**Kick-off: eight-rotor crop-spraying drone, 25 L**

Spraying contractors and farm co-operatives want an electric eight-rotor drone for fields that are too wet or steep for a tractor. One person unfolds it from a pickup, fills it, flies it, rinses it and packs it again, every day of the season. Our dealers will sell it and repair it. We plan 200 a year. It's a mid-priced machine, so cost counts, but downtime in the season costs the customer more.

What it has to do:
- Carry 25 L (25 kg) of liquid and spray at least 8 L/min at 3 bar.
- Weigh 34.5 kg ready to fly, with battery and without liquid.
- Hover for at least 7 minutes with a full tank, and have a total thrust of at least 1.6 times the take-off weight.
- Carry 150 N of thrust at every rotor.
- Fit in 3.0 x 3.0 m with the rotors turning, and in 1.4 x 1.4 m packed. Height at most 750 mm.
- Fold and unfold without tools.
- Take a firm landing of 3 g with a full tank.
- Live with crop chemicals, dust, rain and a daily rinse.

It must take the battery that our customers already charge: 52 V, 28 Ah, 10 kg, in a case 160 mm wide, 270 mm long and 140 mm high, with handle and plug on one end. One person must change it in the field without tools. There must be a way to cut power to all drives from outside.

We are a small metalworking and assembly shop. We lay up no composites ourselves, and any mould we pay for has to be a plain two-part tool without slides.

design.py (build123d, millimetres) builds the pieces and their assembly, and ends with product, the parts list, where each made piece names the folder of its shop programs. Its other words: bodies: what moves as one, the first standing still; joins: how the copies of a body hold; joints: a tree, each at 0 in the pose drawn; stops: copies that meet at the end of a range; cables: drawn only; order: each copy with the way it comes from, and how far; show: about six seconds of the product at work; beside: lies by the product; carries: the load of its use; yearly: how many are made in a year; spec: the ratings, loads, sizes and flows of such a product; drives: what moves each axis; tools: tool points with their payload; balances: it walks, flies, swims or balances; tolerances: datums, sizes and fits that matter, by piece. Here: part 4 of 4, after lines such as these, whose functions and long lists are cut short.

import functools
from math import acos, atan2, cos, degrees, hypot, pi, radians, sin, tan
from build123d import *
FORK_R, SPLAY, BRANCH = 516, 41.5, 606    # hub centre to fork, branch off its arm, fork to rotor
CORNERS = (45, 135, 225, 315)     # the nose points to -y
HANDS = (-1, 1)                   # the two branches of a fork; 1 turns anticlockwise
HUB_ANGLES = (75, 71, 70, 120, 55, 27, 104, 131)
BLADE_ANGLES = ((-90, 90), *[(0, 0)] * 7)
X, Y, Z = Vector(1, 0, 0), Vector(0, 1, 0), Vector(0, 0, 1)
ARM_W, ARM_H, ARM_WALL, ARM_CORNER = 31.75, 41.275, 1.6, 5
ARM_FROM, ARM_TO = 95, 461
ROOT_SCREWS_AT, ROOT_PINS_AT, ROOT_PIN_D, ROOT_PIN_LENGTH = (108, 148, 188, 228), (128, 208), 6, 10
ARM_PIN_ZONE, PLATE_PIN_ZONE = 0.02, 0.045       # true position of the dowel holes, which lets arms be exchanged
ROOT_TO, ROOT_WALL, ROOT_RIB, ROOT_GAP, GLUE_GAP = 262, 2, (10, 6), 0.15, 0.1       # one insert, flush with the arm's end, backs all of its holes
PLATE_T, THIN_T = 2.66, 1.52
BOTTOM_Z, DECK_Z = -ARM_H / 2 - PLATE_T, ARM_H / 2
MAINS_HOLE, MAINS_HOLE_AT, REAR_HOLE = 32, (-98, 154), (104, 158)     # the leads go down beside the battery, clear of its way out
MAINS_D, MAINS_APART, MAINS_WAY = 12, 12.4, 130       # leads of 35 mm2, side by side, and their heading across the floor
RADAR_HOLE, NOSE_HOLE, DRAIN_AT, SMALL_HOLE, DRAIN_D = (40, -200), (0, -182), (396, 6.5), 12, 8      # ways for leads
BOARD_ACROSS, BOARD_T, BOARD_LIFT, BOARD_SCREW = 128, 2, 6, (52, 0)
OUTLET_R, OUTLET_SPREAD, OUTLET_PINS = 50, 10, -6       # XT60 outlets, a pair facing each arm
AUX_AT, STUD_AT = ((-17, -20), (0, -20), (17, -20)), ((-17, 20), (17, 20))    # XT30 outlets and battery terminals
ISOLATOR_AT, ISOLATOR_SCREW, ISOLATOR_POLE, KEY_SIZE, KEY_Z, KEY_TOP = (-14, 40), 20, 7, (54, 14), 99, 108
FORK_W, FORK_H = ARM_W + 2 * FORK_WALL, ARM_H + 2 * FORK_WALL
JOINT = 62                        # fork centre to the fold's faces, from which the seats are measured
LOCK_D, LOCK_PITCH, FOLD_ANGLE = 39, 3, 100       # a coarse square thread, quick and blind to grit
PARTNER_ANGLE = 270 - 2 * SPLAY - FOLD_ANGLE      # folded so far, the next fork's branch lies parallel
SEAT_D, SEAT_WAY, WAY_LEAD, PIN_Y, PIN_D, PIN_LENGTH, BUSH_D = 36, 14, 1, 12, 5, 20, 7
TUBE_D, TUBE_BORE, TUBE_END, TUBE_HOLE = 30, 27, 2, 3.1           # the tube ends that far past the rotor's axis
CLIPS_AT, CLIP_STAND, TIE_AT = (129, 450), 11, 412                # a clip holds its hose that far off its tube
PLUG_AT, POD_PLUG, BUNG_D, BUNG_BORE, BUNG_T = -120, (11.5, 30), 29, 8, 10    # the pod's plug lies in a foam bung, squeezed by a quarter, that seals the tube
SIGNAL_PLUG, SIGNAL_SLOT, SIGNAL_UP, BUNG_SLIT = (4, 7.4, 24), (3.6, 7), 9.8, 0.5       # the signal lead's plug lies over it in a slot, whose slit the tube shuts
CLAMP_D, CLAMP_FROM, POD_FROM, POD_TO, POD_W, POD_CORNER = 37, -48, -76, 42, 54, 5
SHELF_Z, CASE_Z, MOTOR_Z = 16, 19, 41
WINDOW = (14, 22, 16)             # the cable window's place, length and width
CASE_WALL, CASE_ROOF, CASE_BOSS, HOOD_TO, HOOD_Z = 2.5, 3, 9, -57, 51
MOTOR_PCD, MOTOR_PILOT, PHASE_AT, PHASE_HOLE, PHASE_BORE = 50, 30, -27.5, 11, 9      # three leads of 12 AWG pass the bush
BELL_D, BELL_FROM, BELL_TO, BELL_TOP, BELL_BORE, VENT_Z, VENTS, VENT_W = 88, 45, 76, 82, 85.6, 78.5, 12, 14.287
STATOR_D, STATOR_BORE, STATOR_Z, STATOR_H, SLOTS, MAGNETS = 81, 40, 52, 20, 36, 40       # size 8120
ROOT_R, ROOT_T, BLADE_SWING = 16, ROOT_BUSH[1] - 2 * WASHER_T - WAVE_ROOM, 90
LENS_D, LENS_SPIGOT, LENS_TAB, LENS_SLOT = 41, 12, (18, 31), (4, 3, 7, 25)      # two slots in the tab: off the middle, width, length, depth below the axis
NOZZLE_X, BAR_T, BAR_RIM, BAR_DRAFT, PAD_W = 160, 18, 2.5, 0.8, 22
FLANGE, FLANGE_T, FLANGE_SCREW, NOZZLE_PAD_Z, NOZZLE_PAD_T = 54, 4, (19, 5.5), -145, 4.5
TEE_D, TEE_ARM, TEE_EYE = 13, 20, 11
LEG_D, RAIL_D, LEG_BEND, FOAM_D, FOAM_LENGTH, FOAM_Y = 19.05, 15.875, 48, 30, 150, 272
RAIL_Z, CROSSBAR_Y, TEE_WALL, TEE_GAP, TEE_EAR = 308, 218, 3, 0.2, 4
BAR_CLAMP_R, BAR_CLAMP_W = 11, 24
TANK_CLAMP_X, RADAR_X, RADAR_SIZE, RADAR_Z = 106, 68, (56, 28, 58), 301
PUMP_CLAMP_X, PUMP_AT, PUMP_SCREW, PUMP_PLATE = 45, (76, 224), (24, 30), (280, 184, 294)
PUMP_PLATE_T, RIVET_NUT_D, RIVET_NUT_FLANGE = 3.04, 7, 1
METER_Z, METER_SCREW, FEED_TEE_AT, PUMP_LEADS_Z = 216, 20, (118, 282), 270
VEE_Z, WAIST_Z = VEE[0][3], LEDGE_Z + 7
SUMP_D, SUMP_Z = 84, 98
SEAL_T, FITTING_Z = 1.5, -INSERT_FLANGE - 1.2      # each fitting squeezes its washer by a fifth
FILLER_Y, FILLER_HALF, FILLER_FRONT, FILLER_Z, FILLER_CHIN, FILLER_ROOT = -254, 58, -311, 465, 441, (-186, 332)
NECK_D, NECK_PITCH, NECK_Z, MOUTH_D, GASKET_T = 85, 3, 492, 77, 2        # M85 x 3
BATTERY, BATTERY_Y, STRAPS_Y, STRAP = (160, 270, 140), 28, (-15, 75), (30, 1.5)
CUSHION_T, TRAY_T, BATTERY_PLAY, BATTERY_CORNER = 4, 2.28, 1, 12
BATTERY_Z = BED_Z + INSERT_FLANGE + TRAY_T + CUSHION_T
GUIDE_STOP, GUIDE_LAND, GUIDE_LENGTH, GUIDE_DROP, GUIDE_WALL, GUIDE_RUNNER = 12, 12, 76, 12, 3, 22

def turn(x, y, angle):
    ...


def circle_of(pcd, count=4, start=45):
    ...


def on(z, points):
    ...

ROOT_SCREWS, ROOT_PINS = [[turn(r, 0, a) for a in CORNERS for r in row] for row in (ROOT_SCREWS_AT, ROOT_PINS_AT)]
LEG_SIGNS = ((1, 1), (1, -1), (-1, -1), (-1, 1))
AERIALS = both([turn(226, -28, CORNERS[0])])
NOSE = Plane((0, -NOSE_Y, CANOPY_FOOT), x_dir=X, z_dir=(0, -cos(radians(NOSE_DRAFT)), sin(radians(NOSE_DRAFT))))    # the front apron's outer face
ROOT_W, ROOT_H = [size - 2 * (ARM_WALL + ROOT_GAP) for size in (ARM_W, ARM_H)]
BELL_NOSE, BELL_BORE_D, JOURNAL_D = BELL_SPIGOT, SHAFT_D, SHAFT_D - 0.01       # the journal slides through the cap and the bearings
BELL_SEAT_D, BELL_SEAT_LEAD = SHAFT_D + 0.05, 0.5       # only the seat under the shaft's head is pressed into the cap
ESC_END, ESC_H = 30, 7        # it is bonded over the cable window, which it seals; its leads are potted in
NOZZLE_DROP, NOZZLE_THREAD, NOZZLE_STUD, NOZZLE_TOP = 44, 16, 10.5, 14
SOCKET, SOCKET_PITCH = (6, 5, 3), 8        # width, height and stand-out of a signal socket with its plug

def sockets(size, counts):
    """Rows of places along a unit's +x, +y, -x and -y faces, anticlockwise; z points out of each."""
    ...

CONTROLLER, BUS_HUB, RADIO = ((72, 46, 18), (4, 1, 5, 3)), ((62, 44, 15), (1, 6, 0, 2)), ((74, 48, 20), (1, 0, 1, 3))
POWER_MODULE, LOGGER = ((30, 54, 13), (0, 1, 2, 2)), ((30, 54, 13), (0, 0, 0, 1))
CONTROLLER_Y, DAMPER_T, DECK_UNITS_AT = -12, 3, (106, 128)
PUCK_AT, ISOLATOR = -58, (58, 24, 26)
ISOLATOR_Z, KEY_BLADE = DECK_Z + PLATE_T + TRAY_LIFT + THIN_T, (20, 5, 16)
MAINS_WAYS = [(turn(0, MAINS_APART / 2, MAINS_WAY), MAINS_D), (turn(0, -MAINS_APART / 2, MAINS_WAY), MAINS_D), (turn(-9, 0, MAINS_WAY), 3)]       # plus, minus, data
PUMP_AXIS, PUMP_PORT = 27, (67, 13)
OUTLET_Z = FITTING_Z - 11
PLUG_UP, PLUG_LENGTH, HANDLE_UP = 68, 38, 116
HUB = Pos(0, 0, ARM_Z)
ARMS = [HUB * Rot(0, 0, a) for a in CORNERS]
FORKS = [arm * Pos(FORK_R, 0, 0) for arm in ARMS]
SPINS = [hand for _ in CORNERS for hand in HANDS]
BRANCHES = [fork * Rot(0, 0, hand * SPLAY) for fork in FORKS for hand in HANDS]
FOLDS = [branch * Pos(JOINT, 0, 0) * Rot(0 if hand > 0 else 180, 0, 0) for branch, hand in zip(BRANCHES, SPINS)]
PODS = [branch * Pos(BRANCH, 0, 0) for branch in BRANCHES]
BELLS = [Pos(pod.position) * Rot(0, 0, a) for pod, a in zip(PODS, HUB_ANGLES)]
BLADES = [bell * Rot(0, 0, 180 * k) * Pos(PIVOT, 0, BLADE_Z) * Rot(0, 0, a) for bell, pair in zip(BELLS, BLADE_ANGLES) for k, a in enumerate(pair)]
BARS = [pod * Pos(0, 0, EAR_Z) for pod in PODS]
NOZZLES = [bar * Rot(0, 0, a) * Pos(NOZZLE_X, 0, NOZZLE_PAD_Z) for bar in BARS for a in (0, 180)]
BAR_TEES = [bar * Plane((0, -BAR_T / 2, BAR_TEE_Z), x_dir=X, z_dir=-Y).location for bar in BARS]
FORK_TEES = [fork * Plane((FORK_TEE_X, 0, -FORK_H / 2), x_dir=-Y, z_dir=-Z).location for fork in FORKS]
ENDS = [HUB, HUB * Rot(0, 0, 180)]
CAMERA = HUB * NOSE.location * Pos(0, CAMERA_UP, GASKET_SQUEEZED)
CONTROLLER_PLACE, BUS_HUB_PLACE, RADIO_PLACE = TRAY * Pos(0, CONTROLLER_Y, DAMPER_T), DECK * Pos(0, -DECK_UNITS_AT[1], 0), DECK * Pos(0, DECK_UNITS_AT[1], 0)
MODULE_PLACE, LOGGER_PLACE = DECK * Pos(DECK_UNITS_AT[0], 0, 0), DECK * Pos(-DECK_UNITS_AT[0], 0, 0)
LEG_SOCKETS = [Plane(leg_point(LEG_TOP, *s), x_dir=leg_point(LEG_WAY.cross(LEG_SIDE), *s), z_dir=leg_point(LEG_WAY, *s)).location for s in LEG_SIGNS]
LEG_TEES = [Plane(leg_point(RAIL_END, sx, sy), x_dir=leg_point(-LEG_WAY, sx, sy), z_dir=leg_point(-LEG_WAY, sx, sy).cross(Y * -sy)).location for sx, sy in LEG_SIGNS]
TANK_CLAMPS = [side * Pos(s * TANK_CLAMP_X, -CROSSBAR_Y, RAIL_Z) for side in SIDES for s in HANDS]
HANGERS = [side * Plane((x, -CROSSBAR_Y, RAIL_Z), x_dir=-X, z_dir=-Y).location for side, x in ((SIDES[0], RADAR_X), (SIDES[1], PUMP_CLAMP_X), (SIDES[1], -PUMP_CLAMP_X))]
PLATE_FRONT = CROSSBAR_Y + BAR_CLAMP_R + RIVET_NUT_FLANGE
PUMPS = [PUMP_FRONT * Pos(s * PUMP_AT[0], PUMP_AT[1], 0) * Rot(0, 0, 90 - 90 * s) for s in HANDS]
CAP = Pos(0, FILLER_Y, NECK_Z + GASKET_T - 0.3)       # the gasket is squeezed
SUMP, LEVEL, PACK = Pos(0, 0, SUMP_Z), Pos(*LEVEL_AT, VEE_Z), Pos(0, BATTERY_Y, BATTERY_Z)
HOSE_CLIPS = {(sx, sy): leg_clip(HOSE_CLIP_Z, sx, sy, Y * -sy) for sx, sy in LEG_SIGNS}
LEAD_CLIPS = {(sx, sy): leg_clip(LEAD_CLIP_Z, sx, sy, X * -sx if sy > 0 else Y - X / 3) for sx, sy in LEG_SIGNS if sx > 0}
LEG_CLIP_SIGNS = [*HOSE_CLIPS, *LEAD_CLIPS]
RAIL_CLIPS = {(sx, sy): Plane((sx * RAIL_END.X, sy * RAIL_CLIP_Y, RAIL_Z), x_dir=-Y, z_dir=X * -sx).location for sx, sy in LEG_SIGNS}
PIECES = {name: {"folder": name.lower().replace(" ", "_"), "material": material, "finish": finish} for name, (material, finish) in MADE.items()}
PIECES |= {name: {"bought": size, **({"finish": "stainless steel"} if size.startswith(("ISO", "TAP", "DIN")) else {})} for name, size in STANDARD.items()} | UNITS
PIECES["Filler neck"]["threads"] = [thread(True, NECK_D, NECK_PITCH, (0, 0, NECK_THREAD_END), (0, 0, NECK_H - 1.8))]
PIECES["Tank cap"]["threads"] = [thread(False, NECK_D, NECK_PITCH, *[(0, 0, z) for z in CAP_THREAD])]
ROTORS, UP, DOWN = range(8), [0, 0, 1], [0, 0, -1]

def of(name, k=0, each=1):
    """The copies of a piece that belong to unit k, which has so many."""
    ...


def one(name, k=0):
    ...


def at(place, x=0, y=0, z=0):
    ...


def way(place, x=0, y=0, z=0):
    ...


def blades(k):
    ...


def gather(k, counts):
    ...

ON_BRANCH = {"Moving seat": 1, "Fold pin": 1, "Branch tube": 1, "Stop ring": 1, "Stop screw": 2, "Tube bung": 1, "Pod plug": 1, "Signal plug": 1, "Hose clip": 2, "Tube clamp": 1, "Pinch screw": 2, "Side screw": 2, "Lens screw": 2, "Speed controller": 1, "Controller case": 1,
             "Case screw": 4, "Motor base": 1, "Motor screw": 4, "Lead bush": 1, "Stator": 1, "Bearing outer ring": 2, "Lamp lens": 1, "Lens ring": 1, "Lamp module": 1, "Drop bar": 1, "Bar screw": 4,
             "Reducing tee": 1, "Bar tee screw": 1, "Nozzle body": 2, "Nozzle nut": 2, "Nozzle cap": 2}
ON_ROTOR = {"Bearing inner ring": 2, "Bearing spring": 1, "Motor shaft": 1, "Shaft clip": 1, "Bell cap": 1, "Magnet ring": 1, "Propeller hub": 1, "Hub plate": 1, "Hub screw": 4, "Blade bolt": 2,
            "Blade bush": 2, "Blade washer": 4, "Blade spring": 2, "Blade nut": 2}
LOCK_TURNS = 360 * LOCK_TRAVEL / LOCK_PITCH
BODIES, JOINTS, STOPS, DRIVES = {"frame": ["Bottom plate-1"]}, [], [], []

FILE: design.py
def folded_blades(k):
    """Joint values that lay both blades of a rotor back along its branch."""
    heading = CORNERS[k // 2] + SPINS[k] * SPLAY
    return {f"blade {k + 1}a": -BLADE_SWING - BLADE_ANGLES[k][0], f"blade {k + 1}b": BLADE_SWING - BLADE_ANGLES[k][1], f"rotor {k + 1}": (heading - 90 - HUB_ANGLES[k] + 180) % 360 - 180}


for k in ROTORS:
    n, neighbour = k + 1, (k + SPINS[k]) % 8
    BODIES[f"branch {n}"] = gather(k, ON_BRANCH)
    BODIES[f"sleeve {n}"] = of("Lock sleeve", k)
    BODIES[f"bell {n}"] = gather(k, ON_ROTOR)
    JOINTS += [       # the sleeve locks a branch open, leaves its thread after four and a half turns and slides back; transport clips hold it folded
        {"name": f"fold {n}", "type": "hinge", "on": "frame", "moves": f"branch {n}", "at": at(FOLDS[k], y=PIN_Y), "axis": way(FOLDS[k], z=1), "range": [0, FOLD_ANGLE],
         "after": {f"lock {n}": LOCK_TURNS, **folded_blades(k), **folded_blades(neighbour)}},
        {"name": f"lock {n}", "type": "screw", "on": f"branch {n}", "moves": f"sleeve {n}", "at": at(FOLDS[k]), "axis": way(FOLDS[k], x=1), "pitch": LOCK_PITCH, "range": [0, LOCK_TURNS],
         "holds_by": [one("Sleeve ring", k), one("Lock sleeve", k)]},
        {"name": f"rotor {n}", "type": "hinge", "on": f"branch {n}", "moves": f"bell {n}", "at": at(PODS[k], z=STATOR_Z), "axis": UP},
    ]
    STOPS += [{"joint": f"fold {n}", "at": angle, "between": [one("Moving seat", k), one("Fixed seat", k)]} for angle in (0, FOLD_ANGLE)]
    STOPS += [{"joint": f"lock {n}", "at": angle, "between": [one("Lock sleeve", k), one(stop, k)]} for angle, stop in ((0, "Moving seat"), (LOCK_TURNS, "Stop ring"))]
    DRIVES.append({"joint": f"rotor {n}", "by": [one("Stator", k), one("Magnet ring", k)], "rated": 3, "peak": 5.5, "speed": 27000})      # 0.095 N m an ampere
    for i, side in enumerate("ab"):
        swing = [s * BLADE_SWING - BLADE_ANGLES[k][i] for s in HANDS]
        BODIES[f"blade {n}{side}"] = [blades(k)[i]]
        JOINTS.append({"name": f"blade {n}{side}", "type": "hinge", "on": f"bell {n}", "moves": f"blade {n}{side}", "at": at(BLADES[2 * k + i]), "axis": UP, "range": swing,
                       "holds_by": [one("Blade washer", 4 * k + 2 + i), blades(k)[i]]})
        STOPS += [{"joint": f"blade {n}{side}", "at": angle, "between": [blades(k)[i], one("Propeller hub", k)]} for angle in swing]
for k, pump in enumerate(PUMPS):
    BODIES[f"pump shaft {k + 1}"] = of("Pump rotor", k)
    JOINTS.append({"name": f"pump {k + 1}", "type": "hinge", "on": "frame", "moves": f"pump shaft {k + 1}", "at": at(pump, z=PUMP_AXIS), "axis": way(pump, x=1)})
    DRIVES.append({"joint": f"pump {k + 1}", "by": [one("Pump", k), one("Pump rotor", k)], "rated": 0.15, "peak": 0.3, "speed": 18000})
BODIES["cap"] = ["Tank cap-1", "Cap gasket-1", "Vent-1"]
JOINTS.append({"name": "filler", "type": "screw", "on": "frame", "moves": "cap", "at": at(CAP), "axis": UP, "pitch": NECK_PITCH, "range": [0, 2700], "comes_out": True,
               "holds_by": ["Cap gasket-1", "Filler neck-1"]})

JOINS = [
    *[[one(piece, k), one("Inner arm", k), how] for k in range(4) for piece, how in (("Root insert", "glue"), ("Fork", "glue"), ("Arm collar", "glue"), ("Cable tie", "tie"))],
    *[[dowel, one("Root insert", k), "press"] for k in range(4) for dowel in of("Root dowel", k, 4)],
    *[[one("Fixed seat", k), one("Fork", k // 2), "glue"] for k in ROTORS],
    *[[one(a, k), one(b, k), how] for k in ROTORS for a, b, how in (
        ("Fold bush", "Fixed seat", "press"), ("Fold pin", "Moving seat", "press"), ("Branch tube", "Moving seat", "glue"), ("Pod plug", "Tube bung", "press"), ("Tube bung", "Branch tube", "press"),
        ("Signal plug", "Tube bung", "press"), ("Tube clamp", "Branch tube", "clamp"),
        ("Speed controller", "Tube clamp", "glue"), ("Lead bush", "Motor base", "glue"), ("Stator", "Motor base", "glue"), ("Magnet ring", "Bell cap", "glue"), ("Motor shaft", "Bell cap", "press"), ("Lamp module", "Lamp lens", "glue"))],
    *[[copy, one(b, k), how] for k in ROTORS for a, b, how in (("Hose clip", "Branch tube", "clamp"), ("Bearing outer ring", "Motor base", "glue")) for copy in of(a, k, 2)],
    *[[copy, "Power board-1", "solder"] for copy in gather(0, {"Motor plug": 8, "Supply plug": 3, "Battery terminal": 2})],
    *[[one(unit_), "Deck-1", "glue"] for unit_ in ("Bus hub", "Radio", "Power module", "Data logger")],       # on adhesive foam tape, which isn't drawn
    ["Battery grommet-1", "Bottom plate-1", "glue"], ["Key seal-1", "Isolator socket-1", "glue"], *[[one(seal, k), plate, "glue"] for k in range(2) for seal, plate in (("Apron seal", "Bottom plate-1"), ("Hem seal", "Deck-1"))],
    ["Controller damper-1", "Controller tray-1", "glue"], ["Flight controller-1", "Controller damper-1", "glue"], ["Satellite receiver-1", "Fork-2", "glue"],
    *[[one("Canopy washer", k), one("Canopy lug", k), "glue"] for k in range(2)],
    *[[one("Skid sleeve", k), one("Leg frame", k // 2), "glue"] for k in range(4)],
    *[[one(f"{kind} {half}", k), tube_, "clamp"] for k, (sx, sy) in enumerate(LEG_SIGNS) for kind, tubes in (
        ("Leg tee", [one("Leg frame", sx < 0), one("Rail", sx < 0)]), ("Bar tee", [one("Rail", sx < 0), one("Crossbar", sy > 0)])) for half in ("cap", "body") for tube_ in tubes],
    *[[one("Bar clamp", k), one("Crossbar", bar), "clamp"] for k, bar in enumerate((0, 0, 1, 1, 0, 1, 1))],
    *[[one(clip, k), one(holder, sx < 0), "clamp"] for clip, holder, signs in (("Leg clip", "Leg frame", LEG_CLIP_SIGNS), ("Rail clip", "Rail", LEG_SIGNS)) for k, (sx, _) in enumerate(signs)],
    *[[nut, "Pump plate-1", "crimp"] for nut in of("Rivet nut", 0, 2)],
    *[[fitting, "Tank-1", "weld"] for fitting in ("Filler neck-1", "Outlet boss-1", "Level boss-1", *of("Tank insert", 0, 8))],        # spin welds
    ["Vent-1", "Tank cap-1", "snap"], ["Battery pad-1", "Battery tray-1", "glue"],
    *[[strap, held, "tie"] for strap in of("Strap", 0, 2) for held in ("Battery-1", "Battery tray-1")],       # drawn tight through a buckle and closed by hook and loop
]


# ---------------------------------------------------------------- tolerances
def dowelled(seat, holes, zone):
    """The seat and the first two dowel holes are the datums; all of the holes are reamed in one set-up."""
    return {"general": "ISO 2768-mK", "datums": [at(Pos(p)) for p in (seat, *holes[:2])], "features": [{"at": at(Pos(p)), "size": "H7", "position": zone} for p in holes]}


ROOT_SEAT = sum(ROOT_PINS_AT) / 2
TOLERANCES = {
    **{name: dowelled((*turn(ROOT_SEAT, 0, CORNERS[0]), z), on(PLATE_T / 2, ROOT_PINS), PLATE_PIN_ZONE) for name, z in (("Bottom plate", PLATE_T), ("Deck", 0))},
    **{name: dowelled((ROOT_SEAT, 0, -high / 2), [(r, 0, s * (high - wall) / 2) for s in HANDS for r in ROOT_PINS_AT], ARM_PIN_ZONE)
       for name, high, wall in (("Inner arm", ARM_H, ARM_WALL), ("Root insert", ROOT_H, ROOT_RIB[1]))},
    "Motor shaft": {"general": "ISO 2768-mK", "features": [{"at": [d / 2, 0, z], "size": "h6"} for d, z in ((JOURNAL_D, STATOR_Z), (BELL_SEAT_D, VENT_Z))]},
}


# ---------------------------------------------------------------- order of assembly
def put(names, side=None, travel=40, **more):
    return {"put": [names] if isinstance(names, str) else names, **({"from": side, "travel": travel} if side else {}), **more}


def group(name, steps, side, travel, **more):
    return [{"group": name, "steps": steps}, put("@" + name, side, travel, **more)]


def arm_steps(k):
    out, side = way(ARMS[k], x=1), way(ARMS[k], y=1)
    steps = [put(one("Inner arm", k)), put(one("Root insert", k), way(ARMS[k], x=-1), 180), put(of("Root dowel", 2 * k, 2), DOWN, 15), put(of("Root dowel", 2 * k + 1, 2), UP, 15),
             put(one("Arm collar", k), out, 240), put(one("Fork", k), out, 50),
             put(of("Fork bolt", k, 2), side, 55), put(of("Fork nut", k, 2), way(ARMS[k], y=-1), 15), put(one("Hose tee", k), DOWN), put(one("Fork tee screw", k), DOWN)]
    steps += [put("Arm grommet-1", DOWN, 10)] if k == 1 else []
    for j in (2 * k, 2 * k + 1):
        steps += [*group(f"seat {j + 1}", [put(one("Fixed seat", j)), put(one("Fold bush", j), UP, 30), put(one("Sleeve ring", j), way(FOLDS[j], x=1), 35)], way(FOLDS[j], x=1), 30),
                  put(one("Seat screw", 2 * j), DOWN, 25), put(one("Seat screw", 2 * j + 1), UP, 25)]
    return group(f"arm {k + 1}", steps, UP, 60)


def branch_steps(k):
    n, pod = k + 1, PODS[k]
    out, left, right, rings = way(pod, x=1), way(pod, y=1), way(pod, y=-1), list(zip(of("Bearing outer ring", k, 2), of("Bearing inner ring", k, 2)))
    bell = [put(one("Bell cap", k)), put(one("Motor shaft", k), UP, 55), put(one("Magnet ring", k), DOWN), put(one("Bearing spring", k), DOWN, 45)]
    motor = [put(one("Motor base", k)), put(list(rings[0]), DOWN, 15), put(list(rings[1]), UP, 15), put(one("Stator", k), UP, 30), *group(f"bell {n}", bell, UP, 45),
             put(one("Shaft clip", k), way(BELLS[k], x=-1), 20), put(one("Controller case", k), DOWN, 20), put(of("Motor screw", k, 4) + [one("Lead bush", k)], DOWN, 35)]
    drive = [put(one("Tube clamp", k)), put(one("Speed controller", k), UP, 20), *group(f"motor {n}", motor, UP, 40), put(of("Case screw", k, 4), DOWN, 55)]
    bar = [put(one("Drop bar", k)), put(of("Nozzle body", k, 2), DOWN, 20), put(of("Nozzle nut", k, 2), UP, 15), put(of("Nozzle cap", k, 2), DOWN, 15),
           put(one("Reducing tee", k), right, 20), put(one("Bar tee screw", k), right, 30)]
    sides, stops = of("Side screw", k, 2) + of("Lens screw", k, 2), of("Stop screw", k, 2)
    plug = [put(one("Pod plug", k)), put(one("Tube bung", k), out, 25), put(one("Signal plug", k), out, 25)]
    lamp = [put(one("Lamp lens", k)), put([one("Lamp module", k), one("Lens ring", k)], way(pod, x=-1), 15)]
    return [put(one("Moving seat", k), out, 20), put(one("Fold pin", k), way(FOLDS[k], z=1), 35), put(one("Lock sleeve", k), out, 95, lead=LOCK_PITCH, at=at(FOLDS[k])), put(one("Stop ring", k), out, 15), put(one("Branch tube", k), out, 55),
            *[put(screw, way(FOLDS[k], y=s), 12) for screw, s in zip(stops, HANDS)], put(of("Hose clip", k, 2), out, 520), *group(f"plug {n}", plug, out, 140),
            *group(f"pod {n}", drive, out, 90), put(sides[0], right, 12), put(sides[1], left, 12), put(of("Pinch screw", k, 2), right, 30),
            *group(f"lamp {n}", lamp, out, 25), put(sides[2], right, 12), put(sides[3], left, 12),
            *group(f"bar {n}", bar, DOWN, 20), put(of("Bar screw", k, 4), DOWN, 16)]


def propeller_steps(k):
    washers = of("Blade washer", k, 4)
    steps = [put(one("Propeller hub", k)), put(of("Blade bolt", k, 2), DOWN, 35), put(of("Blade bush", k, 2), UP, 30), put(washers[:2], UP, 30), put(blades(k), UP, 30), put(washers[2:], UP, 25),
             put(of("Blade spring", k, 2), UP, 25), put(one("Hub plate", k), UP, 20), put(of("Blade nut", k, 2), UP, 20)]
    return [*group(f"propeller {k + 1}", steps, UP, 20), put(of("Hub screw", k, 4), UP, 30)]


def gear_steps():
    tray = [put("Battery tray-1"), put("Battery guide-1", UP, 30), put(of("Guide screw", 0, 3), DOWN, 15)]
    tank = [put("Tank-1"), put("Filler neck-1", UP, 10), put([*of("Tank insert", 0, 4), "Outlet boss-1", "Level boss-1"], DOWN, 15), put(of("Tank insert", 1, 4), UP, 15),
            put(["Outlet seal-1", "Level seal-1"], DOWN, 10), put(["Strainer-1", "Level switch-1"], DOWN, 45), *group("tray", tray, UP, 180), put(of("Battery tray screw", 0, 4), UP, 20), put("Battery pad-1", UP, 180)]
    plate = [put("Pump plate-1"), put([*of("Rivet nut", 0, 2), "Grommet-1"], [0, -1, 0], 15)]
    pumps = [*[put([one("Pump", k), one("Pump rotor", k)], DOWN, 190) for k in range(2)], put(of("Pump screw", 0, 8), [0, 1, 0], 20),
             put(["Flow meter-1", "Hose tee-5", "Hose tee-6"], [0, 1, 0], 20), put(of("Meter screw", 0, 2) + of("Feed tee screw", 0, 2), [0, 1, 0], 35)]

    def clamped(bar, clamps):
        places = TANK_CLAMPS + HANGERS
        return [put(bar), put([one("Bar clamp", k) for k in clamps], [1, 0, 0], 330), *[put(one("Clamp screw", k), way(places[k], z=-1), 18) for k in clamps]]

    rails = [group(f"rail {k + 1}", [put(one("Rail", k)), put(of("Rail clip", k, 2), [0, 1, 0], 430)], UP, 30) for k in range(2)]
    steps = [put(of("Bar tee body", 0, 4)), *rails[0], *rails[1],
             *group("front bar", [*clamped("Crossbar-1", (0, 1, 4)), put(["Radar-1", *of("Radar screw", 0, 4)], [0, -1, 0], 20), put("Mount screw-5", [0, 1, 0], 25)], UP, 70),
             *group("rear bar", clamped("Crossbar-2", (2, 3, 5, 6)), UP, 70),
             put(of("Bar tee cap", 0, 4), UP, 20), put(of("Tee screw", 1, 12), UP, 25),
             *group("pump plate", plate, [0, 1, 0], 70), put(["Mount screw-6", "Mount screw-7"], [0, -1, 0], 22),
             *group("tank", tank, UP, 260), put(of("Mount screw", 0, 4), DOWN, 22), *pumps]
    for side in range(2):
        corners = (2 * side, 2 * side + 1)
        normals = [Vector(way(LEG_TEES[k], z=1)) for k in corners]
        outer = [v.Z > 0 for v in normals]
        out = normals[0] if outer[0] else -normals[0]
        frame = [put(one("Leg frame", side)), *[put(sleeve, along=one("Leg frame", side)) for sleeve in of("Skid sleeve", side, 2)]]
        for k in corners:
            frame += [put([one("Leg clip", j) for j, signs in enumerate(LEG_CLIP_SIGNS) if signs == LEG_SIGNS[k]], way(LEG_SOCKETS[k], z=-1), 130),
                      put(one("Leg socket", k), way(LEG_SOCKETS[k], z=-1), 45), put(one("Leg bolt", k), way(LEG_SOCKETS[k], y=1), 42), put(one("Leg nut", k), way(LEG_SOCKETS[k], y=-1), 15)]
        steps += [put([one("Leg tee body" if o else "Leg tee cap", k) for k, o in zip(corners, outer)], list(-out), 12), *group(f"legs {side + 1}", frame, list(out), 160),
                  put([one("Leg tee cap" if o else "Leg tee body", k) for k, o in zip(corners, outer)], list(out), 20)]
        steps += [put(of("Tee screw", k, 3), list(normal), 20) for k, normal in zip(corners, normals)]
    return group("landing gear", steps, DOWN, 60)


NOSE_WAY = way(CAMERA, z=1)
ORDER = [
    put("Bottom plate-1"), put(["Battery grommet-1", *of("Small grommet", 0, 2)], UP, 10), put(gather(0, {"Post": 4, "Side skirt": 2, "Canopy lug": 2, "Board spacer": 4}), UP, 20),
    put(gather(0, {"Post screw": 4, "Skirt screw": 4, "Lug screw": 4, "Aerial": 2, "Spacer nut": 4}), DOWN, 20), put(gather(0, {"Skirt nut": 4, "Aerial nut": 2}), UP, 50),
    *[put(one("Canopy washer", k), way(end * NOSE.location, z=1), 10) for k, end in enumerate(ENDS)],
    *group("power board", [put("Power board-1"), put(gather(0, {"Motor plug": 8, "Supply plug": 3, "Battery terminal": 2, "Terminal boot": 2}), UP, 20)], UP, 50), put(of("Board screw", 0, 4), UP, 20),
    *[step for k in range(4) for step in arm_steps(k)],
    *group("deck", [put("Deck-1"), put([*of("Small grommet", 0, 5)[2:], *of("Tray spacer", 0, 4)], UP, 15), put(of("Spacer nut", 1, 4), DOWN, 10)], UP, 20),
    put(of("Root bolt", 1, 16) + of("Post screw", 1, 4), UP, 15), put(of("Root bolt", 0, 16), DOWN, 15),
    *gear_steps(), put(of("Leg screw", 0, 8), UP, 60),
    *[step for k in ROTORS for step in branch_steps(k)],
    *group("controller", [put("Controller tray-1"), put(["Isolator socket-1", "Isolator key-1"], UP, 15), put(["Tray screw-5", "Tray screw-6"], DOWN, 15),
                          put(["Controller damper-1", "Key seal-1", *of("Tray grommet", 0, 2)], UP, 40), put("Flight controller-1", UP, 40)], UP, 20),
    put(of("Tray screw", 0, 4), UP, 15), put(["Bus hub-1", "Radio-1", "Power module-1", "Data logger-1", "Satellite receiver-1"], UP, 70),
    put(of("Cable tie", 0, 4), in_place="tied"), put(gather(0, {"Apron seal": 2, "Hem seal": 2}), UP, 60),
    *group("canopy", [put("Canopy-1"), put("Camera gasket-1", NOSE_WAY, 10), put(["Camera-1", "Camera lens-1", "Camera lamp-1", "Camera lamp-2"], NOSE_WAY, 15),
                      put(of("Camera screw", 0, 2), way(CAMERA, z=-1), 15)], UP, 140),
    *[put(one("Canopy screw", k), way(end * NOSE.location, z=1), 20) for k, end in enumerate(ENDS)],
    *[step for k in ROTORS for step in propeller_steps(k)],
    *group("cap", [put("Tank cap-1"), put("Vent-1", UP, 12), put("Cap gasket-1", DOWN, 30)], None, 0, path=[[0, 0, 23], [0, -110, 0]]),
    put("Battery-1", path=[[0, 0, GUIDE_STOP - CUSHION_T + 1], [0, 420, 0]]), put("Battery plug-1", [0, 1, 0], 20), put(of("Strap", 0, 2), in_place="tied"),
    put(of("Transport clip", 0, 8), UP, 20),
]

# ---------------------------------------------------------------- cables and hoses
# Rails:  52 V, 175 A in loaded hover and 480 A at peak: battery, plug, isolator (its key cuts every drive), silicone leads of 35 mm2, power board.
#         12 V 5 A and 5 V 3 A: power module, from fused outlet 2.
# Outlets: red is plus. Seen from above along its leads, an XT60 has plus on the left and an XT30 on the right.
# Battery: its gauge reports current, charge, cell voltages and temperature by a CAN lead from its plug to the bus hub.
# Rotors 1 to 8: an XT60 outlet each; two 12 AWG leads, twisted with a two-core signal lead from the flight controller so that they leave the compass alone,
#         in a braided sleeve through arm, fork and fold, to the pod's plugs and its speed controller (80 A); three 12 AWG phase leads from there
#         to the stator, and a pair to the lamp. They have no brake or encoder.
#         Pod plug: plus, minus, third pole empty. Signal plug: throttle pulse and its own ground, which feed the controller's opto-coupler and carry no motor current.
# Pumps 1 and 2: fused outlets 1 and 3 (2 A each) and a pulse lead from the bus hub; each has its own controller.
# Camera with its lamps, radar, flow meter, level switch: four-core leads (supply and bus) to the bus hub. Satellite receiver, logger: to the flight controller.
# Radio and its fan: 12 V from the power module, a bus lead to the flight controller, a coaxial video lead from the camera, and one to each aerial.
# Liquid: strainer, 12 mm hose, pump, flow meter, 8 mm hoses and tees, 6 mm tails, anti-drip valve, fan tip: 16 x 0.6 L/min at 3 bar.
# Lift:   each rotor gives 79 N at 3350 rpm and 2.8 N m (64 kg hover for 8 minutes), and 146 N at 4500 rpm and 5.2 N m.
RED, DARK, WHITE, HOSE, WORLD = "red rubber", "black rubber", "white rubber", "#e2e9d2 plastic", Pos()
CABLES = []


def run(place, *points, body="frame"):
    """Points of a cable in a place's coordinates, each with the way that the cable goes there, if that is fixed."""
    return [(body, Vector(at(place, *p[:3])), Vector(way(place, *p[3])) if len(p) > 3 else None) for p in points]


def cable(d, finish, *runs):
    points = [p for part in runs for p in part]
    through = []
    for k, (body, point, heading) in enumerate(points):
        heading = heading or (point - points[k - 1][1]).normalized() + (points[k + 1][1] - point).normalized()
        through.append([body, list(point), [round(v, 4) for v in heading.normalized()]])
    CABLES.append({"d": d, "finish": finish, "through": through})


def coil(phase):
    """Loose turns in a branch tube. They pay out what the fold takes, and enough to draw the pod's plug out of the tube's mouth."""
    r, pitch, run_out, turns = 10, 45, 12, range(0, 5 * 360 + 1, 90)
    ends = {turns[0]: -run_out, turns[-1]: run_out}
    return [(-408 + pitch * a / 360 + ends.get(a, 0), *turn(r, 0, phase + a), (pitch, *turn(0, 2 * pi * r * (a not in ends), phase + a))) for a in turns]


LAY_R, LAY_PITCH, LAY_AT = 2.3, 40, (5, -3)       # a twisted bundle: its cores' radius and pitch, and its place in the arm
LAY_BEND_END = 24                 # so far past the fork's centre it lies on the branch's axis


def laid(hand, phase):
    """One core of a bundle along an arm. The arm's two bundles lie half a turn apart, so that their fields cancel."""
    turns = range(0, 9 * 360 + 181, 90)
    return [(*(Vector(ARM_FROM + 12 + LAY_PITCH * a / 360, hand * LAY_AT[0], LAY_AT[1]) + Vector(0, *turn(hand * LAY_R, 0, phase + a))),
             (LAY_PITCH, *turn(0, 2 * pi * hand * LAY_R * (0 < a < turns[-1]), phase + a))) for a in turns]


def eye(clip, d, sign=1, x=0, y=0):
    """Through the eye of a clip on a tube of that diameter, with or against the clip's x."""
    return run(clip, *[(sign * v, x, y - d / 2 - CLIP_STAND, X * sign) for v in (-4, 4)])


def plugged(place, unit_, side, k, leaving=1):
    """A lead's start in a unit's socket, or with -1 its end."""
    return run(place * sockets(*unit_)[side][k], (0, 0, SOCKET[2], Z * leaving))


BOARD_TOP, ESC_TOP = -ARM_H / 2 + BOARD_LIFT + BOARD_T, CASE_Z + ESC_H
PLUG_Z, CONTROLLER_Z = BOARD_TOP + 4, ISOLATOR_Z + DAMPER_T + 9
UNIT_Z, TEE_Z, CLIP_DROP = DECK_Z + PLATE_T + 7, TEE_D / 2, TUBE_D / 2 + CLIP_STAND
PLUG_ENDS, SIGNAL_ENDS = [[PLUG_AT + (BUNG_T + s * plug[-1]) / 2 for s in HANDS] for plug in (POD_PLUG, SIGNAL_PLUG)]

for k in ROTORS:
    arm, hand, own, pod = ARMS[k // 2], SPINS[k], f"branch {k + 1}", PODS[k]
    side, row = (1 if pod.position.X > 0 else -1), pod.position.Y / 160
    signal = plugged(CONTROLLER_PLACE, CONTROLLER, *((0, (k + 2) % 8) if side > 0 else (2, k - 1))) + run(HUB, (side * (54 + row / 3), -10 + row, ISOLATOR_Z - 4, -Z)) + run(arm, (70, hand * 6, 13))
    for d, finish, phase, y, start in ((4, RED, 120, 5, run(arm, (OUTLET_R + 24, hand * OUTLET_SPREAD + 3.6, PLUG_Z, X))),
                                       (4, DARK, 240, -5, run(arm, (OUTLET_R + 24, hand * OUTLET_SPREAD - 3.6, PLUG_Z, X))), (2.5, WHITE, 0, 0, signal)):
        lane = turn(-hand * LAY_R, 0, phase)
        ends = [(x, 0, SIGNAL_UP, X) for x in SIGNAL_ENDS] if start is signal else [(x, *lane, X) for x in PLUG_ENDS]
        cable(d, finish, start, run(arm, *laid(hand, phase)), run(BRANCHES[k], (LAY_BEND_END, *lane, X), (JOINT - 25, *lane, X)),
              run(pod, (JOINT + 25 - BRANCH, *lane, X), *coil(phase + 90 + 90 * hand), ends[0], body=own))
        cable(d, finish, run(pod, ends[1], (WINDOW[0] - 15, y, -3, X), (WINDOW[0], y, 12, Z), (WINDOW[0], y, CASE_Z, Z), body=own))
    cable(10, DARK, run(arm, *[(laid(hand, 0)[end][0], hand * LAY_AT[0], LAY_AT[1], X) for end in (0, -1)]),       # the braided sleeve, which keeps the leads off the fork's bolts too
          run(BRANCHES[k], (LAY_BEND_END, 0, 0, X), (JOINT - 25, 0, 0, X)), run(BRANCHES[k], (JOINT + 25, 0, 0, X), (JOINT + 70, 0, 0, X), body=own))
    for x, y in circle_of(4.7, 3, 0):
        cable(4, DARK, run(pod, (HOOD_TO - 3, 4 * y, ESC_TOP, (4, 0, 1)), (PHASE_AT + x - 13, 2 * y, ESC_TOP + 2.2, X), (PHASE_AT + x, y, ESC_TOP + 15.2, Z), (PHASE_AT + x, y, STATOR_Z - 1.5, Z), body=own))
    for y, finish in ((2.1, RED), (-2.1, DARK)):
        cable(1.2, finish, run(pod, (WINDOW[0] + 7, y, CASE_Z, -Z), (WINDOW[0] + 7, y, 11, -Z), (POD_TO - LENS_SPIGOT - 1.6, y, 3, X), body=own))
    cable(8, HOSE, run(FORK_TEES[k // 2], (-hand * (TEE_ARM - 6), TEE_EYE, TEE_Z, X * -hand), (-hand * (TEE_ARM + 3), TEE_EYE, TEE_Z, X * -hand)), run(BRANCHES[k], (20, hand * 52, -62)),
          run(BRANCHES[k], (CLIPS_AT[0] - 4, 0, -CLIP_DROP, X), (CLIPS_AT[0] + 4, 0, -CLIP_DROP, X), (280, 0, -58, X), (CLIPS_AT[1] - 4, 0, -CLIP_DROP, X), (CLIPS_AT[1] + 4, 0, -CLIP_DROP, X), (550, -16, -44), body=own),
          run(BAR_TEES[k], (0, TEE_EYE + TEE_ARM + 2, TEE_Z, -Y), (0, TEE_EYE + TEE_ARM - 8, TEE_Z, -Y), body=own))
    for s in HANDS:
        cable(6, HOSE, run(BAR_TEES[k], (s * (TEE_ARM - 8), TEE_EYE, TEE_Z, X * s), (s * (TEE_ARM + 2), TEE_EYE, TEE_Z, X * s), body=own),
              run(BARS[k], (s * 118, -4, -98), (s * NOZZLE_X, 0, NOZZLE_PAD_Z + NOZZLE_TOP + 2, -Z), (s * NOZZLE_X, 0, NOZZLE_PAD_Z + NOZZLE_TOP - 8, -Z), body=own))

PLATE_BACK, PUMP_Y, BATTERY_BACK = PLATE_FRONT + PUMP_PLATE_T, PLATE_FRONT - PUMP_AXIS, BATTERY_Y + BATTERY[1] / 2 + PLUG_LENGTH
PORT_X, FEED_Z, FEED_Y = PUMP_AT[0] + PUMP_PORT[0], FEED_TEE_AT[1] - TEE_EYE, PLATE_BACK + TEE_Z


def down_leg(x, y):
    """Through the hub's floor and along the right rear leg, clear of the battery's way out; x and y are the lead's place in the bundle."""
    floor = run(HUB, *[(REAR_HOLE[0] + x, REAR_HOLE[1] + y, BOTTOM_Z + 1 + z, -Z) for z in (4, -4)])
    return floor + run(WORLD, (106 + x, 186 + y, 494)) + eye(LEAD_CLIPS[1, 1], LEG_D, -1, x, y) + run(WORLD, (134 + x, 262 + y, 372), (84, 268 + x, 316 + y))


def from_bus_hub(k, side=1):
    """Out of a rear socket, down through the deck and back over the board on that side."""
    start = plugged(BUS_HUB_PLACE, BUS_HUB, 1, k)
    x = start[0][1].X
    return start + run(HUB, (x, -80, UNIT_Z, Y), (x + side * 14, -52, 22), (x / 2 + side * 42, 20, 14, Y), (x / 4 + side * 47, 88, 6 + 6 * side), (side * 80, 132 + x / 4, 6 * side))


def to_battery(lane, x, z, bow):
    """From a way in the cable entry, round behind the pack, to that place on its plug."""
    at_x, at_y = MAINS_HOLE_AT[0] + lane[0], MAINS_HOLE_AT[1] + lane[1]
    up = BATTERY_Z + PLUG_UP + z
    return run(HUB, (at_x, at_y, BOTTOM_Z, -Z)) + run(WORLD, (at_x, at_y + 48, up + 46, (0, 3, -1)), (-50, BATTERY_BACK + 54 + bow, up + 14, (4, 0, -1)), (x, BATTERY_BACK, up, -Y))


ALONG, MAINS_BEND, MAINS_Z = Vector(turn(1, 0, MAINS_WAY)), 3 * MAINS_D + 1, BOTTOM_Z + 3 * MAINS_D + 1
POLES = [Vector(ISOLATOR_AT[0] + s * ISOLATOR_POLE, ISOLATOR_AT[1], ISOLATOR_Z) for s in HANDS]
for (lane, _), s, finish, start in zip(MAINS_WAYS, (1, -1), (RED, DARK), ([(*POLES[1], -Z), (*(POLES[1] + (ALONG - Z) * MAINS_BEND), ALONG)],
                                                                       [(STUD_AT[1][0], STUD_AT[1][1] + 7, BOARD_TOP + 11, (-1, 4, 1.6)), (-14, 67, MAINS_Z, ALONG)])):
    cable(MAINS_D, finish, run(HUB, *start, (*(Vector(*MAINS_HOLE_AT, MAINS_Z) + Vector(lane) - ALONG * MAINS_BEND), ALONG)), to_battery(lane, s * MAINS_APART / 2, 0, s * MAINS_APART / 2))
cable(MAINS_D, RED, run(HUB, (*POLES[0], -Z), (STUD_AT[0][0], STUD_AT[0][1] + 4, BOARD_TOP + 15, (1, -4, -6))))
cable(3, DARK, from_bus_hub(5, -1), to_battery(MAINS_WAYS[2][0], 0, 8, 0))
for k, s in enumerate(HANDS):
    def to_pump(x, y):
        lane, z = s * 5 + x, PUMP_LEADS_Z + y
        return down_leg(x, y) + run(WORLD, (28 + lane, 262, z + 8), (lane, PLATE_BACK + 3, z, -Y), (lane, PLATE_FRONT - 3, z, -Y), (s * 24 + x, PUMP_Y, PUMP_AT[1] + 23, -Z))

    for x, finish in ((-1.9, DARK), (1.9, RED)):
        cable(2, finish, run(HUB, (s * AUX_AT[2][0] + x, AUX_AT[0][1] + 14, PLUG_Z - 1, Y), (30 + 6 * s + x, 4, 8), (38 + 3 * s + x, 50, 8, Y), (44 + 3 * s + x, 92, 2), (86 + x, 140 + 2 * s, 2)), to_pump(x, 2.4 * s))
    cable(2, WHITE, from_bus_hub(k), to_pump(0, 2 * s))
    cable(12, HOSE, run(WORLD, (s * 26, 0, SUMP_Z + OUTLET_Z, X * s), (s * 42, 0, SUMP_Z + OUTLET_Z, X * s), (s * 120, 36, 116), (s * 184, 150, 186), (s * PORT_X, PUMP_Y, PUMP_AT[1] - PUMP_PORT[1], X * -s)))
    cable(8, HOSE, run(WORLD, (s * PORT_X, PUMP_Y, PUMP_AT[1] + PUMP_PORT[1], X * s), (s * (PORT_X + 30), PUMP_Y + 30, 232, Y), (s * PORT_X, PUMP_Y + 60, 226, X * -s), (s * 32, PLATE_BACK + 14, METER_Z + s * 7.5, X * -s)))
    cable(8, HOSE, run(WORLD, (s * 32, PLATE_BACK + 14, METER_Z - s * 7.5, X * s), (s * 84, PLATE_BACK + 10, METER_Z - 4, X * s), (s * FEED_TEE_AT[0], FEED_Y, FEED_Z - TEE_ARM - 2, Z), (s * FEED_TEE_AT[0], FEED_Y, FEED_Z - TEE_ARM + 8, Z)))
    along_rail = run(WORLD, (s * 196, 216, 274), (s * 232, 166, 296)) + eye(RAIL_CLIPS[s, 1], RAIL_D) + eye(RAIL_CLIPS[s, -1], RAIL_D) + run(WORLD, (s * 228, -182, 322), (s * 204, -222, 356))
    for sy, between in ((1, run(WORLD, (s * 70, 250, 300, Z), (s * 130, 244, 334), (s * 178, 236, 374))), (-1, along_rail)):
        corner, out = {(1, 1): 0, (-1, 1): 1, (-1, -1): 2, (1, -1): 3}[s, sy], -s * sy
        cable(8, HOSE, run(WORLD, *[(s * FEED_TEE_AT[0] + out * (TEE_ARM + v), FEED_Y, FEED_Z, X * out) for v in (-8, 2)]), between, eye(HOSE_CLIPS[s, sy], LEG_D),
              run(WORLD, (s * 150, sy * 190, 476), (s * 168, sy * 176, 514)), run(ARMS[corner], (300, 0, -27, X), (TIE_AT, 0, -28.5, X)),
              run(FORK_TEES[corner], (0, TEE_EYE + TEE_ARM + 2, TEE_Z, -Y), (0, TEE_EYE + TEE_ARM - 8, TEE_Z, -Y)))
    aerial = AERIALS[1 - k]
    cable(1.8, DARK, run(HUB, (*aerial, -ARM_H / 2 + 3, Z), (*aerial, DECK_Z + 4, Z), (s * 150, 112, 38), (s * 70, 84, UNIT_Z + 3), (s * 22, 82, UNIT_Z + 3)), plugged(RADIO_PLACE, RADIO, 3, 2 * k, -1))
cable(3, DARK, from_bus_hub(2), down_leg(1.5, 0), run(WORLD, (24, 284, 262), (0, PLATE_BACK + 28, METER_Z, -Y)))
cable(3, DARK, from_bus_hub(3), down_leg(-1.5, 0), run(WORLD, (-20, 286, 256), (-43, 250, 172), (-43, 70, VEE_Z - 32, -Y)), run(LEVEL, (0, 0, FITTING_Z - 8, Z)))


def through_nose(x, y):
    return run(HUB, *[(NOSE_HOLE[0] + x, NOSE_HOLE[1] + y, DECK_Z + z, Z) for z in (-2, 2)])


cable(3, DARK, run(WORLD, (RADAR_X - 2, -CROSSBAR_Y - BAR_CLAMP_R - 14, RADAR_Z + 46, Z), (84, -240, 364, X), (140, -234, 334), (166, -230, 358), (154, -220, 416)), eye(LEAD_CLIPS[1, -1], LEG_D), run(WORLD, (108, -196, 502), (66, -200, 516)),
      run(HUB, (*RADAR_HOLE, BOTTOM_Z - 3, Z), (*RADAR_HOLE, BOTTOM_Z + 5, Z)), through_nose(1.7, 1), plugged(BUS_HUB_PLACE, BUS_HUB, 3, 1, -1))
# The camera's leads have a loop under the deck, so that the canopy lifts off before they are unplugged.
for d, x, lane, end in ((3, -1.3, (-1.7, 1), plugged(BUS_HUB_PLACE, BUS_HUB, 3, 0, -1)),
                        (2, 1.3, (0, -2), run(HUB, (-24, -178, UNIT_Z + 6, -X), (-80, -110, UNIT_Z), (-82, 0, UNIT_Z + 9, Y), (-76, 104, UNIT_Z)) + plugged(RADIO_PLACE, RADIO, 2, 0, -1))):
    cable(d, DARK, run(CAMERA, (x, 0, 0, -Z), (x, 0, -8, -Z)), run(HUB, (-30, -198, x), (-48, -166, x - 4, Y), (-26, -142, x - 6, X), (-3, -162, x - 4, -Y)), through_nose(*lane), end)
cable(3, DARK, run(FORKS[1], (PUCK_AT - 31, 0, FORK_H / 2 + 9, -X)),
      run(ARMS[1], (DRAIN_AT[0] + 4, 22, 16), (DRAIN_AT[0], 28, -24, -Z), (DRAIN_AT[0], 17, -35, -Y), (*DRAIN_AT, -24, Z), (*DRAIN_AT, -17, Z), (DRAIN_AT[0] - 8, 12, -5), (DRAIN_AT[0] - 30, 11, 4),
          (ROOT_TO + 10, 0, 7, -X), (ARM_FROM + 9, 0, 7, -X), (76, 0, 11), (56, 0, 28)), run(HUB, (-55, -2, ISOLATOR_Z - 4, Z)), plugged(CONTROLLER_PLACE, CONTROLLER, 2, 0, -1))
for k, (x, finish) in enumerate(((-2.5, DARK), (2.5, RED))):
    cable(2, finish, run(HUB, (x, AUX_AT[1][1] + 14, PLUG_Z - 1, Y), (x + 18, 3 - x, 10), (62, -x, UNIT_Z, X)), plugged(MODULE_PLACE, POWER_MODULE, 2, k, -1))
for start, between, end in (((MODULE_PLACE, POWER_MODULE, 3, 0), [(90, -66, 48), (30, -60, CONTROLLER_Z)], (CONTROLLER_PLACE, CONTROLLER, 3, 2)),
                            ((MODULE_PLACE, POWER_MODULE, 3, 1), [(98, -104, 36)], (BUS_HUB_PLACE, BUS_HUB, 0, 0)),
                            ((MODULE_PLACE, POWER_MODULE, 1, 0), [(98, 102, 38)], (RADIO_PLACE, RADIO, 0, 0)),
                            ((CONTROLLER_PLACE, CONTROLLER, 3, 1), [(-4, -64, 57)], (BUS_HUB_PLACE, BUS_HUB, 1, 4)),
                            ((CONTROLLER_PLACE, CONTROLLER, 3, 0), [(-30, -60, CONTROLLER_Z), (-90, -66, 48)], (LOGGER_PLACE, LOGGER, 3, 0)),
                            ((CONTROLLER_PLACE, CONTROLLER, 1, 0), [(11, 25, CONTROLLER_Z, X), (28, 42, CONTROLLER_Z, Y), (18, 68, 54)], (RADIO_PLACE, RADIO, 3, 1))):
    cable(3.5, DARK, plugged(*start), run(HUB, *between), plugged(*end, -1))

RUN, BLADES_ASIDE = 3600, 10       # the folded blades are turned a little off their branch, so that those of a pair pass each other
PACKED = {joint: angle for k in ROTORS for joint, angle in folded_blades(k).items()}
PACKED |= {f"rotor {k + 1}": RUN * SPINS[k] + PACKED[f"rotor {k + 1}"] - BLADES_ASIDE for k in ROTORS}
SHOW = [
    {"move": {"blade 1a": BLADE_SWING, "blade 1b": -BLADE_SWING}, "seconds": 0.6},
    {"move": {f"rotor {k + 1}": RUN / 10 * SPINS[k] for k in ROTORS}, "seconds": 0.8},
    {"light": True, "move": {**{f"rotor {k + 1}": RUN * SPINS[k] for k in ROTORS}, "pump 1": RUN, "pump 2": RUN}, "seconds": 3, "steady": True},
    {"move": {**PACKED, **{f"lock {k + 1}": LOCK_TURNS for k in ROTORS}}, "seconds": 1},
    {"move": {f"fold {k + 1}": FOLD_ANGLE for k in ROTORS if SPINS[k] > 0}, "seconds": 0.8},
    {"move": {f"fold {k + 1}": PARTNER_ANGLE for k in ROTORS if SPINS[k] < 0}, "seconds": 0.8},
]

product = {
    "name": "Eight-rotor crop spraying drone, 25 L",
    "yearly": 200,
    "pieces": PIECES, "bodies": BODIES, "joins": JOINS, "joints": JOINTS, "stops": STOPS, "drives": DRIVES,
    "tools": [{"on": "Tank-1", "at": [0, 0, WAIST_Z], "payload_kg": 25}],
    "balances": True,
    "beside": of("Transport clip", 0, 8),
    "tolerances": TOLERANCES,
    "cables": CABLES,
    "order": ORDER,
    "show": SHOW,
    "carries": [{"on": ["Tank-1"], "newtons": 250}],
    "spec": {
        "grams": 34500,
        "volts": 52,
        "loads": [{"on": one("Bell cap", k), "newtons": 150, "way": UP} for k in ROTORS],       # full thrust
        "flows": [{"of": "water", "bar": 0, "in": [0, FILLER_Y, NECK_Z - 5], "out": [34, 0, SUMP_Z + OUTLET_Z], "bore": 10},
                  {"of": "water", "bar": 3, "in": at(NOZZLES[0], z=NOZZLE_TOP - 2), "out": at(NOZZLES[0], z=-NOZZLE_DROP - 8.5), "bore": 1}],
    },
}
